**Background**

We make running gear for small farm and site vehicles and sell it through dealers. Their customers are workshops that build orchard carriers, tippers and flat trucks. They can make a body and mount an engine, but not a drivetrain. They need a bare rubber-track transport chassis that drives, steers and brakes. Many bodies tip or unload over the rear, so the rear must stay low.

**Goals**

- Carry 2,000 kg of engine, body and cargo.
- Press on soft ground with no more than 35 kPa when laden.
- Travel at 1.8 m/s or more, with a slow setting that gives no more than 1.2 m/s at full engine speed.
- Climb a 20° slope laden, and park on it with the engine off.
- Turn laden about either track.

**Constraints**

- 300 chassis a year.
- At most 1,650 mm wide, 2,400 mm long, 1,000 mm high and 750 kg.
- The body's mounting faces, front and rear, at most 400 mm above the ground.
- At least 150 mm clear under the middle.
- The builder's engine gives up to 23 kW at 3,000 r/min through V-belts. His valve supplies steering oil at 70 bar. There is no electrical supply.
- Use the track that dealers stock: 350 mm wide, 75 mm pitch, 60 links.
- It works in mud, dust and standing water, and is washed with a hose. A dealer must be able to renew wearing parts with hand tools.
- We weld, machine and paint in our own shop. Regional suppliers cover castings, forgings, pressings, mouldings, gears, springs, profile cutting, heat treatment and plating.

The designer's answer:

**What the ground asks of each track**

With a chassis of 650 kg and 2,000 kg on it, the weight is 2,650 × 9.81 = 26 kN. The 35 kPa limit then needs 26,000 / (2 × 0.35 × 35,000) = 1.06 m of contact. I take 1.29 m between the end rollers, which gives 29 kPa.

A 20° slope takes 8.9 kN, and soft ground about 2.4 kN more. The hardest case is a laden turn in which one track pulls until it slips. At 0.82 of the 13 kN on that track this is 10.7 kN. Eleven sprocket teeth at 75 mm pitch give a radius of 131 mm, so each sprocket must carry 1,400 N m. I size the whole train for that.

**Sprocket in front, and what the idler pays**

Bodies unload over the rear, so the tall gearbox goes to the front. A rear sprocket would be kinder to the idler. With the sprocket in front, forward drive pulls the top run, and the tension passes round the idler. With about 2.3 kN of pretension that is 2 × 13 = 26 kN.

An M20 screw takes this at 26,000 / 245 = 106 MPa. The idler's fork slides in the beam, with 220 mm of overlap when the track is taut, and draws back 80 mm to release the track.

**One hydrostatic unit or two track motors**

A hydraulic motor at each sprocket would need 1,400 × 2π / 21 MPa = 420 mL/r at 210 bar. Two would need 110 L/min at 1.8 m/s. Straight running would depend on matched circuits, with pressure hoses beside the tracks.

I choose one bought pump-and-motor unit on a common gearbox. Both tracks are then locked together until the driver steers. Its 37 mL/r motor gives 124 N m at 210 bar.

**Why three ranges**

A single ratio fails at one end. At 16.9 to 1 the motor reaches 2.1 m/s at 2,600 r/min, but its 2,090 N m before losses cannot slip two tracks, which takes 2,800. At 35.8 to 1 it gives 4,430 N m but only 1.0 m/s. Between them 22.8 to 1 gives 1.6 m/s and about 2,820 N m before losses.

A cluster of three gears slides on a splined shaft, 33 mm per range with a neutral halfway. It is shifted at rest. All gears are case-hardened 16MnCr5. The final pinion is loaded hardest: 477 N m on a 32 mm radius is 14.9 kN, over 30 mm of module 4 teeth.

**Stopping one track**

A steering differential would keep both tracks pulling in a turn, but adds a second gear path. I use a dog clutch and a wet brake for each track, on a shaft that turns 7.21 times as fast as the sprocket. The torque there is only 1,400 / 7.21 = 194 N m.

Three dogs share 7.2 kN at about 71 MPa. They have 50° of play, so they can drop in while turning. One lever does both jobs: it first withdraws the dogs, then clamps the discs.

A 25 mm piston at 70 bar gives 3.4 kN. With the brake on, the arms measure 68 and 53 mm square to the forces and raise it to 4.4 kN, and the clutch spring takes back about 0.6. At 38 mm mean radius and a friction of 0.12, 3.8 kN on the eleven faces of six discs would hold 190 N m, just short of the 194. Seven discs have thirteen faces and hold 225 N m. I prefer the seventh disc to 28 mm pistons, which would load the forks and their shafts with 5.5 kN. The brake clamps at 10.4 mm of a 20 mm stroke, so wear has room.

All seven discs take their torque from the clutch gear's spline, which runs on under the pressure hub. The innermost would be loose in the 8 mm that the hub draws back, so three dabs of silicone sealant keep it on the hub's face. Bonded all over, it would stay in the case when the brake is opened. With the other discs out, the steering lever pushes the hub 10 mm outward. The joint then stands 0.9 mm inside the slots for the plates' ears, where a scriber parts it. If the dabs let go in service, the disc only floats on the spline. The spline is shaped before the hub is pressed on, since a hob would strike the gear's collar. The shaping cutter needs about 5 mm to run out and has 7.7.

For parking, an M12 hand screw draws the tails of both levers together. It floats, so both brakes get the same force, and its thread locks itself.

**Getting the pull into the frame**

The sprocket sits 65 mm outside its wheel bearing. At slip the track pulls it back with about 15 kN. On the short axle the bearing sees 15.3 × 338 / 272 = 19 kN.

The half-axles are 42CrMo4. Their 38 mm necks carry 1,400 N m at 130 MPa in shear. At the outer neck the track's pull adds 15,300 × 41 / 5,390 = 116 MPa of bending. Its shoulder is drawn sharp and needs a radius, with the fatigue there worked out before release. The axle housings are 75 × 8 mm tubes, held by three bolted caps on saddles. Plates and an arm lead from these to the front cross member, whose middle lies only 8 mm below the axle. It has an 8 mm wall, where the rear one has 5.

The two final gears share a floating pilot, which takes their overhang off the hub bearings.

**Rollers that straddle the horns**

Fourteen lower and four carrier rollers are alike. Each is a pair of wheels outside the track's guide horns, on a shaft in two taper bearings. The idler runs between the horns. If one roller stands on a stone under half the weight, its 30 mm shaft sees 6,500 × 43.5 / 2,650 = 107 MPa, or 213 MPa if one wheel takes it all.

The beams are 70 × 70 × 4 mm tube. Balanced on a stump, a beam carries 5 kN at each cross member, 594 mm from the stump, which is 141 MPa in S355.

The cross members lie on the beams and pass under the top run. Their tops, where the body mounts, are 332 mm high.

**What 300 a year allows**

- **Frame:** sawn tube and laser-cut plate, welded in a jig.
- **Gear case:** two sand-cast grey iron halves with 8 mm walls and 1.5° of draft. Shaft seats and dowel holes are bored in one set-up. The second dowel enters a slot in one half, so the pair does not fight over its spacing.
- **Roller wheels:** 10,800 a year justify forging dies. Their treads are induction hardened.
- **Roller housings and idlers:** ductile iron castings, since they take shocks.
- **Gearbox forks:** investment cast, because their arches would waste much bar.
- **Gears and gearbox shafts:** turned, hobbed, shaped or broached, hardened, and ground only where something runs or seats.

**Bought units, belts and hoses**

The tracks, hydrostatic unit, steering cylinder, bearings, seals and friction discs are bought. The engine's 23 kW is 73 N m, or 1.05 kN at the belts. Four SPA grooves on a 140 mm datum diameter share it. A double-row bearing stands inside the dished pulley, 19 mm from the middle of the belts.

There are no cables. The hydraulic ports are delivered plugged. The builder adds tank, filter, cooler, valve, hoses, belts, belt guard and the levers for speed and range.

**Building and servicing**

The right case half is loaded with shafts and gears, and the left half closes it. Brakes, axles, input drive and hydrostatic unit follow from outside. The gearbox then bolts to the saddles with twelve M12 bolts, and the tracks go on last.

With the track off, a roller comes off with two bolts. Six bolts open a brake without splitting the case.

**Check against the brief**

- **Payload 2,000 kg:** met on the static sums above, and a cross member with 1,000 kg at its middle sees 9,810 × 1,150 / (4 × 33,500) = 84 MPa; shock loads to be tested.
- **Ground pressure:** met, 29 kPa on average with the load shared evenly by both cross members.
- **Speed:** met, 2.1 m/s in high and 1.0 m/s in low.
- **20° climb:** met by calculation. It takes 11.3 kN, or about 11 kW at the tracks in low, which gives 4,430 / 0.131 = 34 kN before losses.
- **Parking on 20°:** each brake needs 81 N m; whether a hand on the screw gives that is to be tested.
- **Laden turn:** met by calculation. The brake's 3.8 × 13 × 38 × 0.12 = 225 N m is 16% above the 194 at which a track slips. The turn is still to be tested, since the friction of 0.12 is assumed.
- **Size:** met, 1,500 wide, about 2,160 long and 863 mm high.
- **Mass:** 650 kg by estimate; to be weighed.
- **Mounting height:** met, 332 mm.
- **Ground clearance:** met, 182 mm under the gearbox.
- **Engine, steering oil and track:** met. The hydrostatic unit is rated for 3,000 r/min and the cylinder for 70 bar, and the track is the stock 350 × 75 × 60. Nothing needs electricity.
- **Mud and washing:** seals to be tested.
- **Hand-tool service:** met for rollers, tracks, idlers (two bolts), sprockets (one bolt) and all seven discs in each brake. The axle seals are reached once the sprocket and the seal sleeve are off.

Some weak spots stay open. The gearbox is the lowest point between the tracks and would meet a stump first; the buyer must say whether it needs a guard plate, which isn't in the model yet. A braked turn scuffs the ground. The short axle's bearing has little in hand at slip, 19 kN against a static rating of about 21; if its life falls short, it must become a 6309 in a larger axle end. The tension block's weld carries the idler's whole 26 kN, and its throat must still be sized. Only track slip and the hydrostatic unit's relief valves limit torque, so the gears must survive every track slip; their root and flank stresses are yet to be calculated.

design.py (build123d, millimetres) builds the pieces and their assembly, and ends with product, the parts list, where each made piece names the folder of its shop programs. Its other words: bodies: what moves as one, the first standing still; joins: how the copies of a body hold; joints: a tree, each at 0 in the pose drawn; stops: copies that meet at the end of a range; loops: pins that close a linkage; couples: gears, screws, belts and cables; followers: pushed along until they touch; rolls: how it runs on the floor; springs: their two ends; order: each copy with the way it comes from, and how far; show: about six seconds of the product at work; along: threaded on before the wire is fixed; carries: the load of its use; yearly: how many are made in a year; spec: the ratings, loads, sizes and flows of such a product; drives: what moves each axis; tools: tool points with their payload; tolerances: datums, sizes and fits that matter, by piece. Part 1 of 4:

FILE: design.py
"""Rubber-track transport chassis with a hydrostatic three-range gearbox and clutch-and-brake steering."""

import functools
import math

from build123d import *


SIDES = (-1, 1)
ORIGIN = (0, 0)
DRAFT = 1.5  # on sand castings
INTERFERENCE = 0.04  # in press fits between ground pieces
END_FLOAT, LEAD_IN = 0.15, 1  # behind the bearings of the gearbox; at the mouths of its bores
EDGE_BREAK = 0.3  # on cut edges that a hand or a belt meets
PITCHES = {8: 1.25, 10: 1.5, 12: 1.75, 16: 2, 20: 2.5}  # ISO coarse threads


# ---------------------------------------------------------------- plane geometry
def polar(centre, radius, angle):
    return (centre[0] + radius * math.cos(math.radians(angle)), centre[1] + radius * math.sin(math.radians(angle)))


def heading(a, b):
    return math.degrees(math.atan2(b[1] - a[1], b[0] - a[0]))


def between(a, from_a, b, from_b):
    """The point at these distances from a and b, to the left of the line from a to b."""
    span = math.dist(a, b)
    return polar(a, from_a, heading(a, b) + math.degrees(math.acos((from_a**2 + span**2 - from_b**2) / (2 * from_a * span))))


def ring_of(centre, radius, count, first=0):
    return [polar(centre, radius, first + 360 * k / count) for k in range(count)]


def wraps(circles):
    """A taut band, anticlockwise round (centre, radius) circles: centre, radius, first angle and angle of each wrap."""
    leaves = [heading(a, b) - math.degrees(math.acos((ra - rb) / math.dist(a, b))) for (a, ra), (b, rb) in zip(circles, circles[1:] + circles[:1])]
    return [(c, r, leaves[k - 1], (leaves[k] - leaves[k - 1] + 1e-7) % 360) for k, (c, r) in enumerate(circles)]


def band(circles, grow=0, plane=Plane.XY):
    """The face inside a taut band round the circles."""
    with BuildSketch(plane) as face:
        if len(circles) == 1:
            with Locations(circles[0][0]):
                Circle(circles[0][1] + grow)
        else:
            arcs = [[polar(c, r + grow, start + turn * t) for t in (0, 0.5, 1)] for c, r, start, turn in wraps(circles)]
            with BuildLine():
                for arc, following in zip(arcs, arcs[1:] + arcs[:1]):
                    ThreePointArc(*arc)
                    Line(arc[2], following[0])
            make_face()
    return face.sketch


def drafted(circles, height, grow=0, edge=0, base=0):
    """A cast boss or wall on a band's outline, with draft and a rounded top edge."""
    with BuildPart() as boss:
        extrude(band(circles, grow, Plane.XY.offset(base)), height - base, taper=DRAFT)
        if edge:
            fillet(boss.faces().sort_by(Axis.Z)[-1].edges(), edge)
    return boss.part


def chamfered(points):
    """Turning outline (diameter, z) from corners (diameter, z) or (diameter, z, chamfer)."""
    outline = []
    for before, (d, z, *size), after in zip(points[-1:] + points[:-1], points, points[1:] + points[:1]):
        if not size or not size[0]:
            outline.append((d, z))
            continue
        for other in (before, after):
            share = size[0] / math.hypot((other[0] - d) / 2, other[1] - z)
            outline.append((d + (other[0] - d) * share, z + (other[1] - z) * share))
    return outline


def stepped(outside, inside=0, start=0, lead=0.5):
    """Turning outline of (diameter, to z) steps outside and inside; ends and steps that lead in are chamfered, grooves stay sharp."""
    end, sides = outside[-1][1], []
    for sign, steps in ((1, outside), (-1, inside if isinstance(inside, list) else [(inside, end)])):
        spans = [(d, z0, z1) for (d, z1), z0 in zip(steps, [start] + [z for _, z in steps])]
        points = []
        for k, (d, z0, z1) in enumerate(spans):
            for z, j in ((z0, k - 1), (z1, k + 1)):
                at_end = j in (-1, len(spans))
                leads = at_end or (sign * (d - spans[j][0]) >= 3 * lead and spans[j][2] - spans[j][1] > 4)
                points.append((d, z, lead if d and leads and z1 - z0 > 2.5 * lead else 0))
        sides.append(points)
    return chamfered(sides[0] + sides[1][::-1])


def section(outline):
    """Half section of a turned piece, to revolve about Z."""
    with BuildSketch(Plane.XZ) as half:
        with BuildLine():
            Polyline(*[(d / 2, z) for d, z in outline], close=True)
        make_face()
    return half.sketch


def drill_point(d):
    return d / 2 / math.tan(math.radians(59))


def tap_drill(size, pitch=None):
    return round(size - (pitch or PITCHES[size]) + 0.01, 1)


def drill_depth(size, depth, pitch=None):
    return depth + 3 * (pitch or PITCHES[size])


@functools.cache
def tapped(size, depth, pitch=None):
    """A blind tapped hole down from z = 0, with its tap drill and point."""
    core, floor = tap_drill(size, pitch), drill_depth(size, depth, pitch)
    with BuildPart() as hole:
        revolve(section([(0, 0), (size, 0), (size, -depth), (core, -depth), (core, -floor), (0, -floor - drill_point(core))]), Axis.Z)
    return hole.part


def drilled(d, depth):
    """A blind hole down from z = 0, with the drill's point."""
    with BuildPart() as hole:
        revolve(section([(0, 0), (d, 0), (d, -depth), (0, -depth - drill_point(d))]), Axis.Z)
    return hole.part


def facing(point, normal):
    return Location(Plane(point, z_dir=normal))


UP, DOWN = (0, 0, 1), (0, 0, -1)
FROM_BASE = (Align.CENTER, Align.CENTER, Align.MIN)
FROM_TOP = (Align.CENTER, Align.CENTER, Align.MAX)

# ---------------------------------------------------------------- teeth: (module, count, shift), pressure angle 20
PRESSURE_ANGLE = 20
GEAR_BACKLASH = 0.15  # off each wheel's tooth
SPLINE_PLAY = 0.06  # on each flank of a hub
PINION, INPUT_GEAR = (3, 22, 0), (3, 25, 0)  # all tooth counts
RANGES = {"low": ((3, 21, 0), (3, 33, 0)), "high": ((3, 31, 0), (3, 23, 0)), "middle": ((3, 27, 0), (3, 27, 0))}  # sliding gear, counter gear
DRIVE_PINION, CENTRE_GEAR = (3, 18, 0.2), (3, 50, -0.2)
CLUTCH_GEAR, REDUCTION_WHEEL = (3, 22, 0.3), (3, 54, -0.3)
FINAL_PINION, FINAL_GEAR = (4, 16, 0.3), (4, 47, -0.3)
HST_SPLINE, SHAFT_SPLINE, BRAKE_SPLINE, AXLE_SPLINE = (1, 22, 0), (1.5, 20, 0), (1.5, 42, 0), (1.5, 28, 0)
HST_SPLINE_D = 24


def tip_d(teeth):
    return teeth[0] * (teeth[1] + 2 + 2 * teeth[2])


def root_d(teeth):
    return teeth[0] * (teeth[1] - 2.5 + 2 * teeth[2])


def hub_bore(teeth):
    """The turned bore of a splined hub."""
    return round(teeth[0] * (teeth[1] - 1.2 + 2 * teeth[2]), 1)


def centres(a, b):
    return a[0] * (a[1] + b[1]) / 2


def half_tooth(teeth, radius, thinner):
    """Half the angle that an involute tooth spans at this radius."""
    module, count, shift = teeth
    alpha, pitch_r = math.radians(PRESSURE_ANGLE), module * count / 2
    roll = math.acos(min(1, pitch_r * math.cos(alpha) / radius))
    thick = module * (math.pi / 2 + 2 * shift * math.tan(alpha)) - thinner
    return math.degrees(thick / (2 * pitch_r) + math.tan(alpha) - alpha - math.tan(roll) + roll)


@functools.cache
def tooth_gaps(teeth, z, backlash=GEAR_BACKLASH):
    """What the hob takes from a blank; a tooth stands on +X."""
    module, count, _ = teeth
    root, rim = root_d(teeth) / 2, tip_d(teeth) / 2 + 0.1 * module
    foot = max(root, module * count / 2 * math.cos(math.radians(PRESSURE_ANGLE)))
    radii = [foot + (rim - foot) * t for t in (0, 0.1, 0.3, 0.6, 1)]
    with BuildLine() as pitch:
        first = [polar(ORIGIN, r, half_tooth(teeth, r, backlash)) for r in radii]
        second = [polar(ORIGIN, r, 360 / count - half_tooth(teeth, r, backlash)) for r in radii]
        feet = [polar(ORIGIN, root, heading(ORIGIN, flank[0])) for flank in (first, second)]
        for flank, low in zip((first, second), feet):
            Spline(*flank)
            if foot > root:
                Line(low, flank[0])
        ThreePointArc(feet[0], polar(ORIGIN, root, 180 / count), feet[1])
        Line((first[-1][0], -first[-1][1]), first[-1])
    with BuildSketch(Plane.XY.offset(z)) as gaps:
        Circle(rim + module)
        add(Face(Wire([edge.rotate(Axis.Z, 360 * k / count) for k in range(count) for edge in pitch.edges()])), mode=Mode.SUBTRACT)
    return gaps.sketch


def pointing(teeth):
    """The 90 degree cut along each gap that points the teeth's ends: its depth, and the radii between which the tool runs."""
    pitch_r = teeth[0] * teeth[1] / 2
    return round(pitch_r * math.sin(math.pi / teeth[1]), 1), pitch_r - teeth[0] / 2, pitch_r + 3 * teeth[0]


def pointing_cuts(teeth):
    """What that tool takes from an end face, down from z = 0."""
    depth, inner, outer = pointing(teeth)
    with BuildPart() as cut:
        with BuildSketch(Plane.XY.offset(-depth + 0.5)):
            with Locations(((inner + outer) / 2, 0)):
                SlotCenterToCenter(outer - inner, 1)
        extrude(amount=depth - 0.5, taper=-45)
    return [cut.part.rotate(Axis.Z, 360 * (k + 0.5) / teeth[1]) for k in range(teeth[1])]


def broach_outline(teeth, over, turn=0):
    """Corners of the broach for a hub on these teeth, whose tips are turned to the diameter over."""
    low, high = hub_bore(teeth) / 2 - 0.1, over / 2 + 0.2
    flank = [(r, half_tooth(teeth, r, -2 * SPLINE_PLAY * teeth[0] ** 0.7)) for r in (low, (2 * low + high) / 3, (low + 2 * high) / 3, high)]
    tooth = [(r, -a) for r, a in flank] + flank[::-1]
    return [polar(ORIGIN, r, turn + 360 * k / teeth[1] + a) for k in range(teeth[1]) for r, a in tooth]


def outline_face(points, plane=Plane.XY):
    with BuildSketch(plane) as face:
        Polygon(*points, align=None)
    return face.sketch


def meshed(spin, teeth, at, other, other_at):
    """The angle of a wheel that meshes with one that stands at spin."""
    line = heading(at, other_at)
    return (line + 180 - (0.5 - (line - spin) * teeth[1] / 360) * 360 / other[1]) % (360 / other[1])


# ---------------------------------------------------------------- track and running gear; places are (y, z)
GAUGE, TRACK_W, TRACK_PITCH, TRACK_LINKS = 1150, 350, 75, 60
TRACK_X = GAUGE / 2
CORD_OUT, CORD_IN, EDGE_T, PATH_W = 17, 10, 12, 220  # rubber outside and inside the cord, thickness at the edge, roller path
WING_RIBS, WING_RIB = (128, 146, 162), (4, 1.5)  # along the inside of each wing: from the middle; width, height
LONG_LUG, SHORT_LUG = (348, 280, 35), (220, 165, 32)  # width at the foot, at the crest, height
LUG_FOOT, LUG_CREST, FIRST_LUG = 30, 12, 35  # along the track; the first long lug lies behind the top of the sprocket
WINDOW = (44, 28)  # for the sprocket's teeth
HORN_X, HORN_W, HORN_H, HORN_FOOT, HORN_TIP = 31, 14, 35, 28, 14
AXLE = (0, 300)
SPROCKET_TEETH = 11
SPROCKET_R = SPROCKET_TEETH * TRACK_PITCH / (2 * math.pi)
ROLLER_D, IDLER_D = 150, 330
ROLLER_Z = LONG_LUG[2] + CORD_OUT + CORD_IN + ROLLER_D / 2
ROLLER_YS = (155, 385, 615, 835, 1020, 1250, 1445)
CARRIER_YS, CARRIER_Z, IDLER_Z = (600, 1210), 368, 235


def track_circles(idler_y):
    roller = ROLLER_D / 2 + CORD_IN
    return [(AXLE, SPROCKET_R), ((ROLLER_YS[0], ROLLER_Z), roller), ((ROLLER_YS[-1], ROLLER_Z), roller), ((idler_y, IDLER_Z), IDLER_D / 2 + CORD_IN),
            *[((y, CARRIER_Z), roller) for y in CARRIER_YS[::-1]]]


def track_runs(idler_y):
    """Each wrap of the cord with its length, and the length of the straight after it."""
    arcs = wraps(track_circles(idler_y))
    return [(c, r, start, turn, r * math.radians(turn), math.dist(polar(c, r, start + turn), polar(*after[:3])))
            for (c, r, start, turn), after in zip(arcs, arcs[1:] + arcs[:1])]


def taut_idler():
    y = ROLLER_YS[-1] + IDLER_D
    for _ in range(8):
        y += (TRACK_LINKS * TRACK_PITCH - sum(run[4] + run[5] for run in track_runs(y))) / 2
    return y


IDLER_Y = taut_idler()


def track_place(along):
    """The cord's point and outward angle at this length from the top of the sprocket, going forward."""
    along %= TRACK_LINKS * TRACK_PITCH
    for centre, radius, start, _, wrap, straight in track_runs(IDLER_Y):
        if along <= wrap + straight + 1e-6:
            angle = start + math.degrees(min(along, wrap) / radius)
            return polar(polar(centre, radius, angle), max(along - wrap, 0), angle + 90), angle
        along -= wrap + straight


def make_track():
    circles = track_circles(IDLER_Y)
    places = [track_place(k * TRACK_PITCH / 2 - FIRST_LUG) for k in range(2 * TRACK_LINKS)]
    frames = [Location((*point, 0), angle - 90) for point, angle in places]  # X along the track, Y outward

    def ridge(low, high, foot, crest):
        with BuildPart() as block:
            for y, size in ((low, foot), (high, crest)):
                with BuildSketch(Plane.XZ.offset(-y)):
                    Rectangle(*size)
            loft(ruled=True)
        return block.part

    lugs = [ridge(CORD_OUT - 2, CORD_OUT + h, (LUG_FOOT, foot), (LUG_CREST, crest)) for foot, crest, h in (LONG_LUG, SHORT_LUG)]
    horn = ridge(3 - CORD_IN, -CORD_IN - HORN_H, (HORN_FOOT, HORN_W), (HORN_TIP, HORN_W - 4))
    with BuildPart() as track:
        extrude(band(circles, CORD_OUT), TRACK_W / 2, both=True)
        extrude(band(circles, CORD_OUT - EDGE_T), TRACK_W / 2, both=True, mode=Mode.SUBTRACT)
        for x in [s * x for x in WING_RIBS for s in SIDES]:
            extrude(band(circles, CORD_OUT - EDGE_T / 2, Plane.XY.offset(x)), WING_RIB[0] / 2, both=True)
        extrude(band(circles, CORD_OUT - EDGE_T - WING_RIB[1]), TRACK_W / 2, both=True, mode=Mode.SUBTRACT)
        extrude(band(circles, CORD_OUT - EDGE_T / 2), PATH_W / 2, both=True)
        extrude(band(circles, -CORD_IN), PATH_W / 2, both=True, mode=Mode.SUBTRACT)
        for k, lug in enumerate(lugs):
            with Locations(*frames[2 * k::4]):
                add(lug)
        with Locations(*[frame * Pos(0, 0, s * HORN_X) for frame in frames[::2] for s in SIDES]):
            add(horn)
        with Locations(*frames[1::2]):
            Box(WINDOW[0], 2 * CORD_OUT + 2, WINDOW[1], mode=Mode.SUBTRACT)
    return track.part


B6205, B3205, B6207, B6012, B6209 = (25, 52, 15), (25, 52, 20.6), (35, 72, 17), (60, 95, 18), (45, 85, 19)  # ISO 15 ball bearings: bore, outside, width
T32006, T30208 = (30, 55, 17, 17, 13), (40, 80, 19.75, 18, 16)  # ISO 355 taper bearings: bore, outside, width, of the cone, of the cup
TAPER_PLAY = 0.1  # the collar between the cones is faced to leave this end play
ROLLER_SEAL, IDLER_SEAL = (40, 55, 8), (60, 80, 8)  # DIN 3760 AS, with a dust lip
ROLLER_SEAT, ROLLER_WAY = T32006[1] - 0.015, 48  # 55 M7
HOUSING_D, HOUSING_HALF, ROLLER_SHOULDER = 72, 42, 15
FOOT, FOOT_UP, FOOT_T, FOOT_BOLT, FOOT_THREAD, FOOT_HOLE, FOOT_SEAT = (124, 64), 33, 18.5, 50, 12, 13.5, 26  # length and width; its face above the axis
FOOT_PAD_T = 12
WHEEL_AT = ROLLER_SHOULDER + T32006[2] + TAPER_PLAY / 2
ROLLER_SHAFT_HALF, WHEEL_BORE_L, WHEEL_BOLT_AT, WHEEL_L = 81, 50, 62, 80
WHEEL_RIM, WHEEL_WEB, WHEEL_HUB_D = (12, 58), (30, 40), 56
END_THREAD = (12, 24)  # size, depth
ROLLER_BORE = [(0, 0), (ROLLER_WAY, 0), (ROLLER_WAY, ROLLER_SHOULDER), (ROLLER_SEAT, ROLLER_SHOULDER), (ROLLER_SEAT, HOUSING_HALF - LEAD_IN), (ROLLER_SEAT + 2 * LEAD_IN, HOUSING_HALF), (0, HOUSING_HALF)]
ROLLER_SHAFT = stepped([(T32006[0] - 0.03, -WHEEL_AT - 1), (T32006[0], T32006[3] - WHEEL_AT), (37, WHEEL_AT - T32006[3]), (T32006[0], WHEEL_AT + 1), (T32006[0] - 0.03, ROLLER_SHAFT_HALF)], 0, -ROLLER_SHAFT_HALF)
WHEEL_FACES = [(WHEEL_HUB_D, WHEEL_RIM[0], 0.5), (WHEEL_HUB_D + 4, WHEEL_WEB[0], 3), (ROLLER_D - 21, WHEEL_WEB[0], 3), (ROLLER_D - 16, WHEEL_RIM[0], 0.5)]  # forged, inner side
WHEEL_BACK = [(ROLLER_D - 16, WHEEL_RIM[1], 0.5), (ROLLER_D - 21, WHEEL_WEB[1], 3), (WHEEL_HUB_D + 4, WHEEL_WEB[1], 3), (WHEEL_HUB_D - 4, WHEEL_L, 2)]  # outer side
WHEEL_BORE = [(34, WHEEL_L, 1), (34, WHEEL_BOLT_AT), (13, WHEEL_BOLT_AT), (13, WHEEL_BORE_L), (T32006[0], WHEEL_BORE_L), (T32006[0], 0, 0.5)]
ROLLER_WHEEL = chamfered([(ROLLER_SEAL[0], 0, 1), (ROLLER_SEAL[0], WHEEL_RIM[0]), *WHEEL_FACES, (ROLLER_D, WHEEL_RIM[0], 2), (ROLLER_D, WHEEL_RIM[1], 2), *WHEEL_BACK, *WHEEL_BORE])


def roller_casting(stock=0):
    """Barrel and foot, drafted both ways from the middle; Y points to the frame."""
    with BuildPart() as casting:
        with BuildSketch():
            Circle(HOUSING_D / 2)
        extrude(amount=HOUSING_HALF + stock, both=True, taper=DRAFT)
        with BuildSketch():
            with Locations((0, FOOT_UP - FOOT_T - 2.5)):
                RectangleRounded(FOOT[0], FOOT_T + 6.5, 2, align=(Align.CENTER, Align.MIN))
        extrude(amount=FOOT[1] / 2, both=True, taper=DRAFT)
    return casting.part


def make_roller_housing():
    with BuildPart() as housing:
        add(roller_casting())
        split(bisect_by=Plane.XZ.offset(-FOOT_UP))
        for s in SIDES:
            revolve(section([(d, s * z) for d, z in ROLLER_BORE]), Axis.Z, mode=Mode.SUBTRACT)
        with Locations(*[facing((s * FOOT_BOLT, 0, 0), (0, -1, 0)) for s in SIDES]):
            CounterBoreHole(FOOT_HOLE / 2, FOOT_SEAT / 2, FOOT_UP - FOOT_T)
    return housing.part


def make_roller_pad():
    """Welded under the beam, or on a carrier post."""
    with BuildPart() as pad:
        Box(FOOT[0], FOOT_PAD_T, BEAM[0])
        with Locations(*[facing((s * FOOT_BOLT, 0, 0), (0, 1, 0)) for s in SIDES]):
            Hole(FOOT_THREAD / 2)
    return pad.part


def make_roller_shaft():
    with BuildPart() as shaft:
        revolve(section(ROLLER_SHAFT), Axis.Z)
        with Locations(*[facing((0, 0, s * ROLLER_SHAFT_HALF), (0, 0, s)) for s in SIDES]):
            add(tapped(*END_THREAD), mode=Mode.SUBTRACT)
    return shaft.part


def make_roller_wheel():
    with BuildPart() as wheel:
        revolve(section(ROLLER_WHEEL), Axis.Z)
    return wheel.part


# Idler: runs between the horns, in a fork that slides in the beam
IDLER_HUB_D, IDLER_HUB_HALF, IDLER_RIM_HALF, IDLER_RIM_T, IDLER_WEB_HALF, IDLER_SHOULDER = 110, 31, 20, 14, 6, 2.5
IDLER_SEAT = T30208[1] - 0.015  # 80 M7
IDLER_WINDOWS = (5, 103, 70)  # count, radius of their circle, diameter
FORK_GAP, FORK_T, FORK_H, IDLER_AXLE_HALF, IDLER_END_D = 64, 10, 70, 41, 25
IDLER_INSIDE = IDLER_D - 2 * IDLER_RIM_T
IDLER_SIDE = [(IDLER_D, IDLER_RIM_HALF, 2), (IDLER_INSIDE, IDLER_RIM_HALF), (IDLER_INSIDE - 3, IDLER_WEB_HALF, 3), (IDLER_HUB_D + 4, IDLER_WEB_HALF, 3), (IDLER_HUB_D, IDLER_HUB_HALF),
              (IDLER_SEAT, IDLER_HUB_HALF, 0.5), (IDLER_SEAT, IDLER_SHOULDER), (70, IDLER_SHOULDER)]
IDLER = chamfered(IDLER_SIDE + [(d, -z, *c) for d, z, *c in IDLER_SIDE[::-1]])
IDLER_SEAT_HALF = FORK_GAP / 2 - 0.5
IDLER_SLEEVE_AT = IDLER_SHOULDER + T30208[2] + TAPER_PLAY / 2
IDLER_AXLE = stepped([(IDLER_END_D, -IDLER_SEAT_HALF), (T30208[0], T30208[3] - IDLER_SLEEVE_AT), (49, IDLER_SLEEVE_AT - T30208[3]), (T30208[0], IDLER_SEAT_HALF), (IDLER_END_D, IDLER_AXLE_HALF)], 0, -IDLER_AXLE_HALF)
IDLER_SLEEVE = stepped([(IDLER_SEAL[0], FORK_GAP / 2 - IDLER_SLEEVE_AT)], T30208[0] + 0.1, lead=1)


def idler_windows():
    """The cast windows, drafted both ways from the middle."""
    count, radius, d = IDLER_WINDOWS
    with BuildPart() as windows:
        with BuildSketch():
            with PolarLocations(radius, count):
                Circle(d / 2)
        extrude(amount=IDLER_WEB_HALF + 1, both=True, taper=-3)
    return windows.part


def make_idler():
    with BuildPart() as idler:
        revolve(section(IDLER), Axis.Z)
        add(idler_windows(), mode=Mode.SUBTRACT)
    return idler.part


def make_idler_axle():
    with BuildPart() as axle:
        revolve(section(IDLER_AXLE), Axis.Z)
        with Locations(*[facing((0, 0, s * IDLER_AXLE_HALF), (0, 0, s)) for s in SIDES]):
            add(tapped(*END_THREAD), mode=Mode.SUBTRACT)
    return axle.part


def make_idler_sleeve():
    with BuildPart() as sleeve:
        revolve(section(IDLER_SLEEVE), Axis.Z)
    return sleeve.part


# ---------------------------------------------------------------- frame; tubes are (width, height, wall, corner radius)
BEAM, CROSS, TIE, POST, ARM, SLIDER = (70, 70, 4, 6), (80, 80, 5, 8), (60, 30, 3, 5), (60, 60, 4, 6), (40, 80, 4, 6), (60, 60, 5, 8)
FRONT_CROSS = (*CROSS[:2], 8, 12)  # it takes the pull of both tracks to the beams
BEAM_Z = ROLLER_Z + FOOT_UP + FOOT_PAD_T + BEAM[1] / 2
DECK_Z = BEAM_Z + BEAM[1] / 2  # top of the beams
CROSS_Z, CROSS_TOP = DECK_Z + CROSS[1] / 2, DECK_Z + CROSS[1]
BEAM_FRONT, BEAM_END, BEAM_MITRE = 150, 1480, 25  # the mitre clears the sprocket
CROSS_L = GAUGE + BEAM[0]
FRONT_CROSS_Y, TIE_Y, REAR_CROSS_Y = 212, 490, BEAM_END - CROSS[0]  # front faces
POST_L = CARRIER_Z - FOOT_UP - FOOT_PAD_T - DECK_Z
TENSION_TRAVEL, SLIDER_L, SCREW_L, SCREW_HOLE, POST_HOLE = 80, 300, 250, 22, 42  # the screw has 40 more for a worn track
SCREW_Z = DECK_Z + 36  # midway between beam and gusset, so that an open spanner fits the lock nut
YOKE_Y, YOKE_TOP, YOKE_T = BEAM_END + TENSION_TRAVEL, SCREW_Z + 25, 15
TENSION_BLOCK, TENSION_THREAD = (50, 40, 30), 20
BLOCK_Y = REAR_CROSS_Y - TENSION_BLOCK[2]
FORK_REACH = IDLER_Y - YOKE_Y - YOKE_T
GUSSET_T, GUSSET_TOP, GUSSET_WING, GUSSET_DEEP, GUSSET_STRIP = 6, CROSS_TOP - 2, 245, 100, 44
END_PLATE_T, END_PLATE_FLARE, END_PLATE_LAP = 6, 70, 38
CLAMP_XS = (-430, 112, 430)
AXLE_TUBE_D, AXLE_TUBE_WALL = 75, 8
CLAMP_W, CLAMP_H, CAP_T, CAP_BEND_R = 80, 160, 10, 15  # each cap is welded to its axle tube while bolted to a saddle of the frame's jig; its ears take the drive's reaction
CAP_R = (AXLE_TUBE_D + CAP_T) / 2
CAP_ANGLE = math.degrees(math.acos(CAP_BEND_R / (CAP_R + CAP_BEND_R)))
CAP_EAR = CLAMP_H / 2 - (CAP_R + CAP_BEND_R) * math.sin(math.radians(CAP_ANGLE))
SADDLE_Y, SADDLE_BED = (CAP_T / 2, CAP_T / 2 + 50), AXLE_TUBE_D + 0.8
BED_SHIFT = (SADDLE_BED - AXLE_TUBE_D) / 2  # the tube bears on the floor of the bed, and has room at its sides
CLAMP_BOLTS = [(x, z) for x in (-21, 21) for z in (-68, 68)]
CLAMP_THREAD, CLAMP_HOLE, SADDLE_BEVEL = (12, 23), 13.5, 32
PLATE_T, PLATE_FRONT_H = 10, CLAMP_H - 2 * SADDLE_BEVEL
ARM_L = FRONT_CROSS_Y - SADDLE_Y[1]


def tube_face(size, plane=Plane.XY):
    width, height, wall, radius = size
    with BuildSketch(plane) as face:
        RectangleRounded(width, height, radius)
        RectangleRounded(width - 2 * wall, height - 2 * wall, radius - wall, mode=Mode.SUBTRACT)
    return face.sketch


def make_beam():
    with BuildPart() as beam:
        extrude(tube_face(BEAM, Plane.XY.offset(-BEAM[1])), BEAM_END - BEAM_FRONT + BEAM[1])
        split(bisect_by=Plane((0, 0, 0), z_dir=(0, -math.tan(math.radians(BEAM_MITRE)), 1)))
    return beam.part


def make_front_cross_member():
    with BuildPart() as member:
        extrude(tube_face(FRONT_CROSS), CROSS_L / 2, both=True)
    return member.part


def make_rear_cross_member():
    with BuildPart() as member:
        extrude(tube_face(CROSS), CROSS_L / 2, both=True)
        with Locations(*[facing((0, SCREW_Z - CROSS_Z, s * TRACK_X), (1, 0, 0)) for s in SIDES]):
            Cylinder(SCREW_HOLE / 2, CROSS[0], mode=Mode.SUBTRACT)
    return member.part


def make_tie():
    with BuildPart() as tie:
        extrude(tube_face(TIE), CROSS_L / 2, both=True)
    return tie.part


def make_carrier_post():
    with BuildPart() as post:
        extrude(tube_face(POST), POST_L)
        with Locations(facing((0, 0, SCREW_Z - DECK_Z), (0, 1, 0))):  # for the tension screw and its socket spanner
            Cylinder(POST_HOLE / 2, POST[1], mode=Mode.SUBTRACT)
    return post.part


def make_axle_arm():
    with BuildPart() as arm:
        extrude(tube_face(ARM), ARM_L)
    return arm.part


def make_slider():
    with BuildPart() as slider:
        extrude(tube_face(SLIDER), SLIDER_L)
    return slider.part


def make_gusset():
    """From the rear cross member to the carrier roller's pad; X points to the middle of the frame, Y forward."""
    reach, half = REAR_CROSS_Y - CARRIER_YS[1] - FOOT[0] / 2, GUSSET_STRIP / 2
    with BuildPart() as gusset:
        with BuildSketch():
            Polygon((-half, 0), (GUSSET_WING, 0), (GUSSET_WING, 8), (half, GUSSET_DEEP), (half, reach), (-half, reach), align=None)
        extrude(amount=GUSSET_T)
    return gusset.part


def make_end_plate():
    """Closes a cross member and laps on the beam's side; the origin lies on top of the beam, X points along it to its middle."""
    half, top = CROSS[0] / 2 - 2, CROSS[1] - 2
    with BuildPart() as plate:
        with BuildSketch() as face:
            Polygon((-half, -END_PLATE_LAP), (half + END_PLATE_FLARE, -END_PLATE_LAP), (half + END_PLATE_FLARE, -BEAM[3]), (half, top), (-half, top), align=None)
            fillet(face.vertices(), 10)
        extrude(amount=END_PLATE_T)
    return plate.part


def make_axle_plate():
    """From a saddle to the front cross member; the origin lies level with the axle."""
    with BuildPart() as plate:
        with BuildSketch():
            Polygon((0, -PLATE_FRONT_H / 2), (ARM_L, DECK_Z - AXLE[1] + 4), (ARM_L, CROSS_TOP - AXLE[1] - 4), (0, PLATE_FRONT_H / 2), align=None)
        extrude(amount=PLATE_T)
    return plate.part


def make_saddle():
    """About the axle, which is Z; X points to the rear."""
    with BuildPart() as saddle:
        with Locations((sum(SADDLE_Y) / 2, 0, 0)):
            Box(SADDLE_Y[1] - SADDLE_Y[0], CLAMP_H, CLAMP_W)
        chamfer(saddle.edges().filter_by(Axis.Z).group_by(Axis.X)[-1], SADDLE_BEVEL)
        with Locations((-BED_SHIFT, 0)):
            Cylinder(SADDLE_BED / 2, CLAMP_W, mode=Mode.SUBTRACT)
        with Locations(*[facing((SADDLE_Y[0], up, along), (-1, 0, 0)) for along, up in CLAMP_BOLTS]):
            add(tapped(*CLAMP_THREAD), mode=Mode.SUBTRACT)
            Hole(tap_drill(CLAMP_THREAD[0]) / 2)
    return saddle.part


def make_clamp_cap():
    with BuildPart() as cap:
        with BuildSketch():
            with BuildLine() as middle:
                ear = Line((0, -CLAMP_H / 2), (0, CAP_EAR - CLAMP_H / 2))
                for radius, angle in ((CAP_BEND_R, CAP_ANGLE), (CAP_R, -2 * CAP_ANGLE), (CAP_BEND_R, CAP_ANGLE)):
                    ear = JernArc(ear @ 1, ear % 1, radius, angle)
                Line(ear @ 1, (0, CLAMP_H / 2))
            add(Face(middle.wire().offset_2d(CAP_T / 2)))
            Rectangle(2 * CLAMP_H, CLAMP_H, mode=Mode.INTERSECT)
        extrude(amount=CLAMP_W / 2, both=True)
        with Locations(*[facing((0, up, along), (-1, 0, 0)) for along, up in CLAMP_BOLTS]):
            Cylinder(CLAMP_HOLE / 2, CLAMP_W, mode=Mode.SUBTRACT)
    return cap.part


def make_yoke():
    """Closes the slider and carries the fork; the origin lies on the beam's axis."""
    low, high = 2 - BEAM[1] / 2, YOKE_TOP - BEAM_Z
    with BuildPart() as yoke:
        with BuildSketch():
            with Locations((0, (low + high) / 2)):
                RectangleRounded(FORK_GAP + 2 * FORK_T, high - low, 6)
        extrude(amount=YOKE_T)
    return yoke.part


def make_fork_plate():
    """The track pulls the idler's axle, at the origin, into the open slot."""
    with BuildPart() as plate:
        with BuildSketch() as face:
            Polygon((-FORK_REACH, -FORK_H / 2), (30, -FORK_H / 2), (30, FORK_H / 2), (-FORK_REACH, YOKE_TOP - IDLER_Z - 6), align=None)
            fillet(face.vertices().group_by(Axis.X)[-1], 15)
            with Locations((20, 0)):
                SlotCenterToCenter(40, IDLER_END_D + 0.6, mode=Mode.SUBTRACT)
        extrude(amount=FORK_T)
    return plate.part


def make_tension_block():
    with BuildPart() as block:
        Box(*TENSION_BLOCK, align=FROM_BASE)
        Hole(TENSION_THREAD / 2)
    return block.part


# ---------------------------------------------------------------- gear case; places are (rearward, up) from the axle, depths from the split
BOX_X = -135
STEER = (68, 160)  # shaft V
MOTOR = (60, 358)  # shaft II
PUMP = (60, 473)  # shaft I
REDUCTION = between(STEER, centres(CLUTCH_GEAR, REDUCTION_WHEEL), ORIGIN, centres(FINAL_PINION, FINAL_GEAR))  # shaft VI
COUNTER = polar(STEER, centres(DRIVE_PINION, CENTRE_GEAR), 51.5)  # shaft IV
RANGE = between(COUNTER, centres(*RANGES["high"]), MOTOR, centres(PINION, INPUT_GEAR))  # shaft III
ROD, RAIL = (6, 272), (6, 302)  # the shift rod, and the fork's guide rail
FORK_X, FORK_V = 54, 213  # the steering forks' shafts
WALL, FLANGE_OUT, FLANGE_T = 8, 6, 10
CASE_DEEP, HEAD_DEEP, UPPER_DEEP = 80, {-1: 80, 1: 30}, {-1: 96, 1: 91}
FLOOR = CASE_DEEP - WALL
FRONT, CORNER, SHOULDER = -22, 25, (75, 289)
CASE_LOW = [(ORIGIN, 110), (REDUCTION, 95)]
CASE_TOWER = [((FRONT + CORNER, 60), CORNER), (REDUCTION, 94), ((142, 238), 64), (SHOULDER, 63), ((FRONT + CORNER, 354), CORNER)]
CASE_HEAD = [((FRONT + CORNER + 1, 300), CORNER), ((141, 238), 64), (MOTOR, 50), ((FRONT + CORNER + 1, 356), CORNER)]
CASE_UPPER = {-1: [((FRONT + CORNER - 1, 292), CORNER), (SHOULDER, 61), (MOTOR, 51), ((FRONT + CORNER - 1, 357), CORNER)],
              1: [((FRONT + CORNER - 1, 256), CORNER), (SHOULDER, 64), ((FRONT + CORNER - 1, 355), CORNER)]}
CASE_BULGE = [(COUNTER, 57)]  # on the right, round the middle counter gear
HUB_R, HUB_DEEP, HUB_LIP, HUB_LIP_D, HUB_RIBS = 81, 125, 76, 86, (142, 180, 215, 250, 300)
HUB_BOLT_R, HUB_THREAD = 64, (10, 20)
HUB_BOLTS, HUB_DOWELS = ring_of(ORIGIN, HUB_BOLT_R, 6, 30), ring_of(ORIGIN, HUB_BOLT_R, 2)
BRAKE_R, BRAKE_DEEP, BRAKE_BORE, BRAKE_RIBS = 57, 120, 86, (100, 160, 220, 340)
BRAKE_SLOT_D, BRAKE_SLOT_FROM, OIL_WAY = 12, 82, 8  # the ways lead the sump's oil into the slots and the discs
BRAKE_BOLT_R, BRAKE_BOLT_FIRST, BRAKE_THREAD = 56, 10, (8, 18)
BRAKE_BOLTS = ring_of(STEER, BRAKE_BOLT_R, 6, BRAKE_BOLT_FIRST)
BRAKE_SLOT_FIRST = BRAKE_BOLT_FIRST + 30
BRAKE_SLOTS = ring_of(STEER, BRAKE_BORE / 2, 3, BRAKE_SLOT_FIRST)
POCKET_MOUTH, POCKET_AT = {-1: FLOOR, 1: UPPER_DEEP[1] - WALL}, {-1: FLOOR, 1: 81}  # the bearings of shafts III and IV
POCKET_DEEP = {s: POCKET_AT[s] + B6205[2] for s in SIDES}
POCKET_RELIEF, POCKET_BOSS = (44, 1.5), (35, 8)  # diameter or radius, and depth behind the bearing
PIN_D, PIN_DEEP, PIN_FACE, PIN_BOSS = 35, 90, (50, 73.5), (31, 99)  # the fixed shaft VI
PIN_SEAT = {-1: PIN_D + 0.08, 1: PIN_D - INTERFERENCE}  # it slips into the left half (D7), and is pressed into the right one so that it can't turn
RAIL_D, RAIL_FACE, RAIL_DEEP = 16, {-1: 57, 1: 67}, {-1: 80, 1: 84}
ROD_SEAL, ROD_FACE = (16, 30, 7), UPPER_DEEP[-1] + 2
BOLT_R = 116
CASE_BOLTS = [*[(polar(ORIGIN, BOLT_R, angle), 82, 42) for angle in (122, 165, 239, 295)], (polar(REDUCTION, 101, -55), 82, 42), ((190, 143), 82, FLOOR + 4),
              ((194, 284), 82, 42), ((143, 342), 82, 42), ((22, 402), 32, 42), ((-8, 343), 93, 92), ((-8, 244), 93, FLOOR + 4), ((-12, 112), 82, FLOOR + 4)]  # place, seat on the right, boss on the left
CASE_THREAD, CASE_HOLE, BOSS_R = (10, 21), 11, 12
DOWELS, DOWEL_D, DOWEL_L, DOWEL_DEEP = [polar(ORIGIN, BOLT_R, 197), polar(REDUCTION, 101, 15)], 10, 24, 14
DOWEL_SLOT, DOWEL_LINE = 12, heading(*DOWELS)  # the right half takes the second dowel in a slot that points at the first
DOWEL_POSITION, SEAT_POSITION = 0.06, 0.05  # of the dowel holes and the shafts' seats, which are bored in one set-up
HST_FACE, HST_SPIGOT, HST_THREAD = 107, 80, (12, 20)
HST_BOLTS = [(MOTOR[0] + s * 55, v) for v in (325, 407) for s in SIDES]
LUG_BOLTS, LUG_T = [(PUMP[0] + s * 40, 434) for s in SIDES], 22
PLUGS, PLUG_SEAT, PLUG_THREAD = [polar(ORIGIN, 94, 275), (160, STEER[1])], 84, (16, 1.5)  # drain, and level: the brakes and the steering shaft dip in the oil
BREATHER, BREATHER_SEAT, PLUG_DEEP = (60, 372, 46), (44, 31), 16  # seat: width, from this depth
FORK_BOSS_D, FORK_BOSS_FACE, FORK_FRONT_D, FORK_REAR_D, FORK_BORE_L = 44, -32, 15, 22, 26
RING_LEAD, RING_LEAD_ANGLE, FORK_FRONT_L = 3, 15, 16  # ISO 3601-2 lead-ins on the rear side of both bores, where the O-rings enter; the front bore's length
PAD, PAD_FACE, PAD_RIM, PAD_HOLES, PAD_THREAD = (62, 282, 372), -28, 7, [(53, 322), (53, 363)], (8, 10)  # half width, bottom, top
REAR_PAD, REAR_FACE = (72, 104, 232), 215
CYLINDER_V, CYLINDER_U, CYLINDER_THREAD = 143, REAR_FACE + 19, (8, 12)
CYLINDER_BOLTS = [(25, CYLINDER_V + s * 28) for s in SIDES]


def rib(centre, angle, inner, outer, foot, top, thick=9):
    """A three-cornered rib between a wall and a round boss."""
    with BuildPart() as web:
        with BuildSketch(Plane.YZ.offset(inner)):
            with Locations((0, foot)):
                Trapezoid(thick, top - foot, 90 - DRAFT, align=(Align.CENTER, Align.MIN))
        extrude(amount=outer - inner)
        split(bisect_by=Plane((outer, 0, foot), z_dir=(foot - top, 0, inner - outer)))
    return Location((*centre, 0), angle) * web.part


def case_front(stock=0):
    """The fork boss and the framed pad on the front of a half."""
    half, low, high = PAD
    root = Plane((FRONT + 5, 0, 0), x_dir=(0, 1, 0), z_dir=(1, 0, 0))  # x is up, y is the depth
    with BuildPart() as front:
        with BuildSketch(root):
            with Locations(((low + high) / 2, 0)):
                RectangleRounded(high - low, 2 * half, 12)
                RectangleRounded(high - low - 2 * PAD_RIM, 2 * (half - PAD_RIM), 6, mode=Mode.SUBTRACT)
            with Locations(*[(v, x) for x, v in PAD_HOLES]):
                Circle(8)
            with Locations(((low + high) / 2, 0)):
                Rectangle(high - low - PAD_RIM, 2 * FLANGE_T - 2)
        extrude(amount=PAD_FACE - stock - root.origin.X)
        with BuildSketch(root):
            with Locations((FORK_V, FORK_X)):
                Circle(FORK_BOSS_D / 2)
        extrude(amount=FORK_BOSS_FACE - stock - root.origin.X)
        split(bisect_by=Plane.XY)
    return front.part


def case_shells(side):
    return [(CASE_LOW, CASE_DEEP), (CASE_TOWER, CASE_DEEP), (CASE_HEAD, HEAD_DEEP[side]), (CASE_UPPER[side], UPPER_DEEP[side]), *([(CASE_BULGE, UPPER_DEEP[side])] if side > 0 else [])]


def case_openings(side):
    """Place, bore and face of the holes that are cast through."""
    return [(ORIGIN, HUB_LIP_D, HUB_DEEP), (STEER, BRAKE_BORE, BRAKE_DEEP), *([(MOTOR, HST_SPIGOT, HST_FACE)] if side < 0 else [])]


def case_mouths(side):
    """Place, bore, face and outward way of the bores that have a lead-in."""
    return [(ORIGIN, B6012[1], HUB_DEEP, 1), (STEER, BRAKE_BORE, BRAKE_DEEP, 1), *[(at, B6205[1], POCKET_MOUTH[side], -1) for at in (RANGE, COUNTER)],
            *([(MOTOR, HST_SPIGOT, HST_FACE, 1), (ROD, ROD_SEAL[1], ROD_FACE, 1)] if side < 0 else [])]


def round_dowels(side):
    return DOWELS if side < 0 else DOWELS[:1]


def ring_lead_r(bore, length):
    """The radius of an O-ring's lead-in at this length from its bore."""
    return bore / 2 + length * math.tan(math.radians(RING_LEAD_ANGLE))


@functools.cache
def case_casting(side, stock=0):
    """A half of the case, standing on its split face, with stock on the faces that are machined."""
    shells = case_shells(side)
    pad_half, pad_low, pad_high = REAR_PAD
    with BuildPart() as case:
        for circles, deep in shells:
            add(drafted(circles, deep, edge=7))
        for circles, _ in shells[:3]:
            add(drafted(circles, FLANGE_T, FLANGE_OUT, edge=3))
        add(drafted([(ORIGIN, HUB_R)], HUB_DEEP + stock))
        add(drafted([(STEER, BRAKE_R)], BRAKE_DEEP + stock))
        add([drafted([(at, 10)], BRAKE_DEEP + stock, base=FLOOR) for at in BRAKE_BOLTS])
        add([drafted([(at, POCKET_BOSS[0])], POCKET_DEEP[side] + POCKET_BOSS[1], edge=6, base=FLOOR) for at in (RANGE, COUNTER)])
        add(drafted([(REDUCTION, PIN_BOSS[0])], PIN_BOSS[1], edge=4, base=FLOOR))
        add([rib(ORIGIN, angle, HUB_R - 8, reach, CASE_DEEP - 3, HUB_DEEP - 9) for angle, reach in [*[(angle, 104) for angle in HUB_RIBS], (84, 112)]])
        add([rib(STEER, angle, BRAKE_R - 5, 82, CASE_DEEP - 3, BRAKE_DEEP - 2) for angle in BRAKE_RIBS])
        add(drafted([((FRONT + 17, 377), 5.5)], HEAD_DEEP[side] - 4, edge=2))  # bead along the top of the front
        add(drafted([(polar(ORIGIN, 109, HUB_RIBS[0]), 5.5)], CASE_DEEP - 5, edge=2))
        with BuildSketch():
            with Locations((REAR_FACE + 4, (pad_low + pad_high) / 2)):
                Rectangle(20, pad_high - pad_low, align=(Align.MAX, Align.CENTER))
        extrude(amount=pad_half, taper=DRAFT)
        if not stock:
            with Locations((REAR_FACE, pad_low, 0)):
                Box(5, pad_high - pad_low, pad_half, align=Align.MIN, mode=Mode.SUBTRACT)
        add(case_front(stock))
        if side < 0:
            add(drafted([(MOTOR, 53.5)], HST_FACE + stock))
            add([drafted([(at, 16)], HST_FACE + stock, base=0 if at[1] > MOTOR[1] else FLOOR) for at in HST_BOLTS])
            add(drafted([(ROD, 21)], ROD_FACE + stock, base=FLOOR))
            add(drafted([((FRONT + 1, 271), 5.5)], CASE_DEEP - 4, edge=2))
            add(drafted([((LUG_BOLTS[0][0], 395), 13), ((LUG_BOLTS[1][0], 395), 13), (LUG_BOLTS[1], 13), (LUG_BOLTS[0], 13)], LUG_T, edge=3))
            add(drafted([((LUG_BOLTS[0][0] + 2, 398), 14), ((LUG_BOLTS[0][0] + 1, 429), 14)], 88, edge=4))
            extrude(band([(PUMP, 36)]), HST_FACE, mode=Mode.SUBTRACT)
        else:
            add([drafted([(at, 14)], PLUG_SEAT + stock, base=FLOOR) for at in PLUGS])
            add(drafted([((FRONT + 2, RAIL[1]), 7)], RAIL_DEEP[side] - 2, edge=4, base=PAD[0] - 3))
            add(drafted([((BREATHER[0] + a, BREATHER[1] + b), 5) for a, b in ((-12, -22), (12, -22), (12, -2), (-12, -2))], BREATHER[2] + 17, edge=3, base=20))
        for circles, deep in shells:
            add(drafted(circles, deep - WALL, -WALL, edge=4), mode=Mode.SUBTRACT)
        # bosses that stand in the room
        for at, seat, boss in CASE_BOLTS:
            add(drafted([(at, BOSS_R + 0.5)], seat + stock) if side > 0 else drafted([(at, BOSS_R + 0.5)], boss, edge=10 if boss < FLOOR else 3))
        add([drafted([(at, BOSS_R)], 26, edge=6) for at in DOWELS])
        inner = [([(RAIL, 14)], RAIL_FACE[side] - stock)]
        if side < 0:
            inner = [([(RANGE, POCKET_BOSS[0] - 2)], FLOOR), ([(ROD, 17), (RAIL, 14)], RAIL_FACE[side] - stock), *[([(at, 13)], FLOOR) for at in HST_BOLTS[:2]]]
        for circles, face in inner:
            extrude(band(circles, 0, Plane.XY.offset(face)), UPPER_DEEP[side] - WALL + 2 - face, taper=-DRAFT)
        for _, v in PAD_HOLES:
            extrude(band([((FRONT + WALL, v), 6)]), FLOOR + 12)
        for _, v in CYLINDER_BOLTS:
            extrude(band([((REAR_FACE - 13, v), 9)]), FLOOR + 2)
        if stock:
            extrude(case.faces().filter_by(Plane.XY).group_by(Axis.Z)[0], stock)
            for at, d, _ in case_openings(side):
                extrude(band([(at, d / 2 - stock)], 0, Plane.XY.offset(FLOOR - 1)), HUB_DEEP - FLOOR + 2 * stock, taper=DRAFT, mode=Mode.SUBTRACT)
    return case.part


def case_half(side):
    """What both halves have machined."""
    with BuildPart() as case:
        add(case_casting(side))
        bores = [(ORIGIN, HUB_LIP_D, FLOOR - 1, HUB_DEEP), (ORIGIN, B6012[1], HUB_LIP, HUB_DEEP), (STEER, BRAKE_BORE, FLOOR - 1, BRAKE_DEEP),
                 *[bore for at in BRAKE_SLOTS for bore in ((at, BRAKE_SLOT_D, BRAKE_SLOT_FROM, BRAKE_DEEP), (at, OIL_WAY, FLOOR - 1, BRAKE_DEEP))],
                 *[(at, d, FLOOR - 1, POCKET_DEEP[side] + behind) for at in (RANGE, COUNTER) for d, behind in ((B6205[1], END_FLOAT), POCKET_RELIEF)],
                 (REDUCTION, PIN_FACE[0], FLOOR - 1, PIN_FACE[1]), (REDUCTION, PIN_SEAT[side], FLOOR, PIN_DEEP), (RAIL, RAIL_D, RAIL_FACE[side], RAIL_DEEP[side]), *[(at, DOWEL_D, 0, DOWEL_DEEP) for at in round_dowels(side)],
                 *[(at, DOWEL_D, HUB_DEEP - DOWEL_DEEP, HUB_DEEP) for at in HUB_DOWELS],
                 *[(at, tap_drill(size), FLOOR - 1, HUB_DEEP) for places, (size, _) in ((HUB_BOLTS, HUB_THREAD), (BRAKE_BOLTS, BRAKE_THREAD)) for at in places]]  # drilled through; the bolts go in with sealant
        for at, d, start, end in bores:
            with Locations((*at, start)):
                Cylinder(d / 2, end - start, align=FROM_BASE, mode=Mode.SUBTRACT)
        for at, d, face, way in case_mouths(side):
            with Locations(facing((*at, face), (0, 0, way))):
                Cone(d / 2, d / 2 + LEAD_IN, LEAD_IN, align=FROM_TOP, mode=Mode.SUBTRACT)
        for places, thread in (([facing((*at, HUB_DEEP), UP) for at in HUB_BOLTS], HUB_THREAD), ([facing((*at, BRAKE_DEEP), UP) for at in BRAKE_BOLTS], BRAKE_THREAD),
                               ([facing((PAD_FACE, v, x), (-1, 0, 0)) for x, v in PAD_HOLES], PAD_THREAD), ([facing((REAR_FACE, v, x), (1, 0, 0)) for x, v in CYLINDER_BOLTS], CYLINDER_THREAD)):
            with Locations(*places):
                add(tapped(*thread), mode=Mode.SUBTRACT)
        for face, way, d in ((FORK_BOSS_FACE, -1, FORK_FRONT_D), (REAR_FACE, 1, FORK_REAR_D)):
            with Locations(facing((face, FORK_V, FORK_X), (way, 0, 0))):
                Cylinder(d / 2, FORK_BORE_L, align=FROM_TOP, mode=Mode.SUBTRACT)
        for start, d in ((FORK_BOSS_FACE + FORK_FRONT_L, FORK_FRONT_D), (REAR_FACE - RING_LEAD, FORK_REAR_D)):
            with Locations(facing((start, FORK_V, FORK_X), (1, 0, 0))):
                Cone(d / 2, ring_lead_r(d, 2 * RING_LEAD), 2 * RING_LEAD, align=FROM_BASE, mode=Mode.SUBTRACT)
    return case.part


def make_left_case():
    with BuildPart() as case:
        add(case_half(-1))
        with Locations((*MOTOR, HST_FACE)):
            Cylinder(HST_SPIGOT / 2, HST_FACE - FLOOR + 1, align=FROM_TOP, mode=Mode.SUBTRACT)
        with Locations((*ROD, ROD_FACE)):
            CounterBoreHole(RAIL_D / 2, ROD_SEAL[1] / 2, ROD_SEAL[2], ROD_FACE - RAIL_FACE[-1])
        with Locations(*[facing((*at, HST_FACE), UP) for at in HST_BOLTS]):
            add(tapped(*HST_THREAD), mode=Mode.SUBTRACT)
        with Locations(*[facing((*at, 0), DOWN) for at in [bolt[0] for bolt in CASE_BOLTS] + LUG_BOLTS]):
            add(tapped(*CASE_THREAD), mode=Mode.SUBTRACT)
        mirror(about=Plane.XY, mode=Mode.REPLACE)
    return case.part

def make_right_case():
    with BuildPart() as case:
        add(case_half(1))
        with BuildSketch():
            with Locations(DOWELS[1]):
                SlotOverall(DOWEL_SLOT, DOWEL_D, rotation=DOWEL_LINE)
        extrude(amount=DOWEL_DEEP, mode=Mode.SUBTRACT)
        with Locations(*[(*at, 0) for at, _, _ in CASE_BOLTS]):
            Cylinder(CASE_HOLE / 2, HUB_DEEP, align=FROM_BASE, mode=Mode.SUBTRACT)
        with Locations((*BREATHER[:2], BREATHER_SEAT[1])):
            Box(BREATHER_SEAT[0], 5, BREATHER_SEAT[0], align=(Align.CENTER, Align.MIN, Align.MIN), mode=Mode.SUBTRACT)
        with Locations(facing(BREATHER, (0, 1, 0))):
            add(tapped(PLUG_THREAD[0], 2 * PLUG_DEEP, PLUG_THREAD[1]), mode=Mode.SUBTRACT)
        with Locations(*[(*at, PLUG_SEAT) for at in PLUGS]):
            add(tapped(PLUG_THREAD[0], PLUG_DEEP, PLUG_THREAD[1]), mode=Mode.SUBTRACT)
    return case.part


# ---------------------------------------------------------------- range gears
GEAR_W, GEAR_GAP, SPLINE_D = 15, 1, 32
SHIFT = 2 * GEAR_W + 3  # from one range to the next, with a neutral halfway; the rod is pushed in, which is the middle range
SLIDING_AT = {name: POCKET_AT[1] - k * (GEAR_W + GEAR_GAP) for k, name in enumerate(("middle", "high", "low"), 1)}  # the teeth's left ends
COUNTER_AT = {name: depth - k * SHIFT for k, (name, depth) in enumerate(SLIDING_AT.items())}
DRIVE_PINION_AT = COUNTER_AT["low"] + GEAR_W
TOPPED = 0.8  # off the tip diameters that pass one another
INPUT_GEAR_AT, INPUT_GEAR_W, INPUT_HUB_L = -FLOOR, 20, 2
CLUSTER_PIN_D, CLUSTER_PIN_L, CLUSTER_PIN_R, CLUSTER_PIN_DEEP = 4, 40, 21.5, 10  # blind in the low gear
SHIFT_COLLAR, SHIFT_GROOVE, GROOVE_OFF = (48, 14), (38, 8.4), 6  # on the low gear: diameter and length; the groove's middle from the teeth
CIRCLIPS = {15: (1, 14.3, 1.1), 24: (1.2, 22.9, 1.3), 25: (1.2, 23.9, 1.3), 32: (1.5, 30.3, 1.6), 60: (2, 57, 2.15), 68: (2.5, 65, 2.65)}  # DIN 471: thickness, groove diameter, groove width
INPUT_CLIP_AT = INPUT_GEAR_AT + INPUT_GEAR_W
COUNTER_CLIPS = ((COUNTER_AT["high"] + GEAR_W, 1), (COUNTER_AT["middle"], -1))  # the face that each bears on, and its way from there
WHEEL_SEAT, WHEEL_SEAT_D = (14, 37), 68  # of the reduction wheel on the final pinion
RANGE_SHAFT = stepped([(25, -POCKET_AT[-1]), (SPLINE_D, INPUT_CLIP_AT), (CIRCLIPS[32][1], INPUT_CLIP_AT + CIRCLIPS[32][2]), (SPLINE_D, POCKET_AT[1]), (25, POCKET_DEEP[1])], 0, -POCKET_DEEP[-1])
COUNTER_SPLINE = (COUNTER_AT["low"] + 0.2, POCKET_AT[1] - 0.2)
COUNTERSHAFT = stepped([(25, COUNTER_SPLINE[0]), *[step for face, way in COUNTER_CLIPS for step in zip((SPLINE_D, CIRCLIPS[32][1]), sorted((face, face + way * CIRCLIPS[32][2])))],
                        (SPLINE_D, COUNTER_SPLINE[1]), (25, POCKET_DEEP[1])], 0, -POCKET_DEEP[-1])
END_SPACER = stepped([(31, COUNTER_AT["low"])], 25.1, -POCKET_AT[-1])

SPIN = {"axle": track_place(TRACK_PITCH / 2 - FIRST_LUG)[1]}  # each wheel's angle, from the sprocket's tooth in its window back to the motor
SPIN["reduction"] = meshed(SPIN["axle"], FINAL_GEAR, ORIGIN, FINAL_PINION, REDUCTION)
SPIN["steer"] = meshed(SPIN["reduction"], REDUCTION_WHEEL, REDUCTION, CLUTCH_GEAR, STEER)
SPIN["counter"] = meshed(SPIN["steer"], CENTRE_GEAR, STEER, DRIVE_PINION, COUNTER)
SPIN.update({name: meshed(SPIN["counter"], counter, COUNTER, sliding, RANGE) for name, (sliding, counter) in RANGES.items()})
SPIN["motor"] = meshed(SPIN["high"], INPUT_GEAR, RANGE, PINION, MOTOR)

PLAIN_GEARS = {  # teeth, their width, taken off the tip, spline, its diameter, its angle to the teeth
    "pinion": (PINION, INPUT_GEAR_W, 0, HST_SPLINE, HST_SPLINE_D, 0),
    **{f"{name} sliding": (sliding, GEAR_W, TOPPED * (name != "low"), SHAFT_SPLINE, SPLINE_D, SPIN["high"] - SPIN[name]) for name, (sliding, _) in RANGES.items()},
    **{f"{name} counter": (counter, GEAR_W, TOPPED * (name == "high"), SHAFT_SPLINE, SPLINE_D, 0) for name, (_, counter) in RANGES.items()},
    "input": (INPUT_GEAR, INPUT_GEAR_W - INPUT_HUB_L, 0, SHAFT_SPLINE, SPLINE_D, 0),
    "drive": (DRIVE_PINION, COUNTER_AT["high"] - DRIVE_PINION_AT, 0, SHAFT_SPLINE, SPLINE_D, 0),
    "reduction": (REDUCTION_WHEEL, WHEEL_SEAT[1] - WHEEL_SEAT[0], 0, FINAL_PINION, WHEEL_SEAT_D, 0)}
GROOVE_SIDES = [s * SHIFT_GROOVE[1] / 2 - GROOVE_OFF for s in SIDES]
LEFT_HUBS = {"input": [(40, -INPUT_HUB_L), (40, 0)], "middle sliding": [(52, -GEAR_GAP), (52, 0)],
             "low sliding": [(SHIFT_COLLAR[0], -SHIFT_COLLAR[1], 0.5), (SHIFT_COLLAR[0], GROOVE_SIDES[0]), *[(SHIFT_GROOVE[0], z) for z in GROOVE_SIDES], (SHIFT_COLLAR[0], GROOVE_SIDES[1]), (SHIFT_COLLAR[0], 0)]}
RIGHT_HUBS = {name: [(d, GEAR_W), (d, GEAR_W + GEAR_GAP)] for name, d in (("middle counter", 40), ("low sliding", 52))}
POINTED = {"low sliding": (-1,), "high sliding": SIDES, "middle sliding": (1,), "low counter": (1,), "high counter": SIDES, "middle counter": (-1,)}  # the ends that enter a mesh


def gear_blank(name):
    teeth, width, topped, spline, _, _ = PLAIN_GEARS[name]
    outside = [*LEFT_HUBS.get(name, []), *[(tip_d(teeth) - topped, z, 1) for z in (0, width)], *RIGHT_HUBS.get(name, [])]
    return chamfered([*outside, *[(hub_bore(spline), outside[k][1], 1) for k in (-1, 0)]])


def cluster_pins(name):
    return ring_of(ORIGIN, CLUSTER_PIN_R, 3, PLAIN_GEARS[name][5])


def plain_gear(name):
    teeth, width, _, spline, over, turn = PLAIN_GEARS[name]
    with BuildPart() as gear:
        revolve(section(gear_blank(name)), Axis.Z)
        extrude(tooth_gaps(teeth, 0), width, mode=Mode.SUBTRACT)
        for end in POINTED.get(name, ()):
            cuts = pointing_cuts(teeth)
            with Locations(Location(Plane((0, 0, width * (end > 0)), x_dir=(1, 0, 0), z_dir=(0, 0, end)))):
                for apart in (cuts[:-1:2], cuts[1:-1:2], cuts[-1:]):
                    add(apart, mode=Mode.SUBTRACT)
        extrude(outline_face(broach_outline(spline, over, turn)), 2 * width, both=True, mode=Mode.SUBTRACT)
        if name.endswith("sliding"):
            with Locations(*[(*at, GEAR_W + GEAR_GAP) for at in cluster_pins(name)]):
                add(drilled(CLUSTER_PIN_D, CLUSTER_PIN_DEEP if name == "low sliding" else CLUSTER_PIN_L), mode=Mode.SUBTRACT)
    return gear.part


def make_motor_pinion():
    return plain_gear("pinion")


def make_input_gear():
    return plain_gear("input")


def make_low_sliding_gear():
    return plain_gear("low sliding")


def make_high_sliding_gear():
    return plain_gear("high sliding")


def make_middle_sliding_gear():
    return plain_gear("middle sliding")


def make_low_counter_gear():
    return plain_gear("low counter")


def make_high_counter_gear():
    return plain_gear("high counter")


def make_middle_counter_gear():
    return plain_gear("middle counter")


def make_drive_pinion():
    return plain_gear("drive")


def make_reduction_wheel():
    return plain_gear("reduction")


def make_range_shaft():
    with BuildPart() as shaft:
        revolve(section(RANGE_SHAFT), Axis.Z)
        extrude(tooth_gaps(SHAFT_SPLINE, -POCKET_AT[-1], 0), sum(POCKET_AT.values()), mode=Mode.SUBTRACT)
    return shaft.part


def make_countershaft():
    with BuildPart() as shaft:
        revolve(section(COUNTERSHAFT), Axis.Z)
        extrude(tooth_gaps(SHAFT_SPLINE, COUNTER_SPLINE[0], 0), COUNTER_SPLINE[1] - COUNTER_SPLINE[0], mode=Mode.SUBTRACT)
    return shaft.part


def make_end_spacer():
    with BuildPart() as spacer:
        revolve(section(END_SPACER), Axis.Z)
    return spacer.part


RANGE_FORK_AT, PRONG_T, PRONG_R, PRONG_PAST = SLIDING_AT["low"] - GROOVE_OFF, SHIFT_GROOVE[1] - 0.4, 27, 10
RANGE_FORK_HALF = RANGE_FORK_AT - 2 * SHIFT + RAIL_FACE[-1]
RANGE_FORK = [(ROD, 13), (RAIL, 13)]
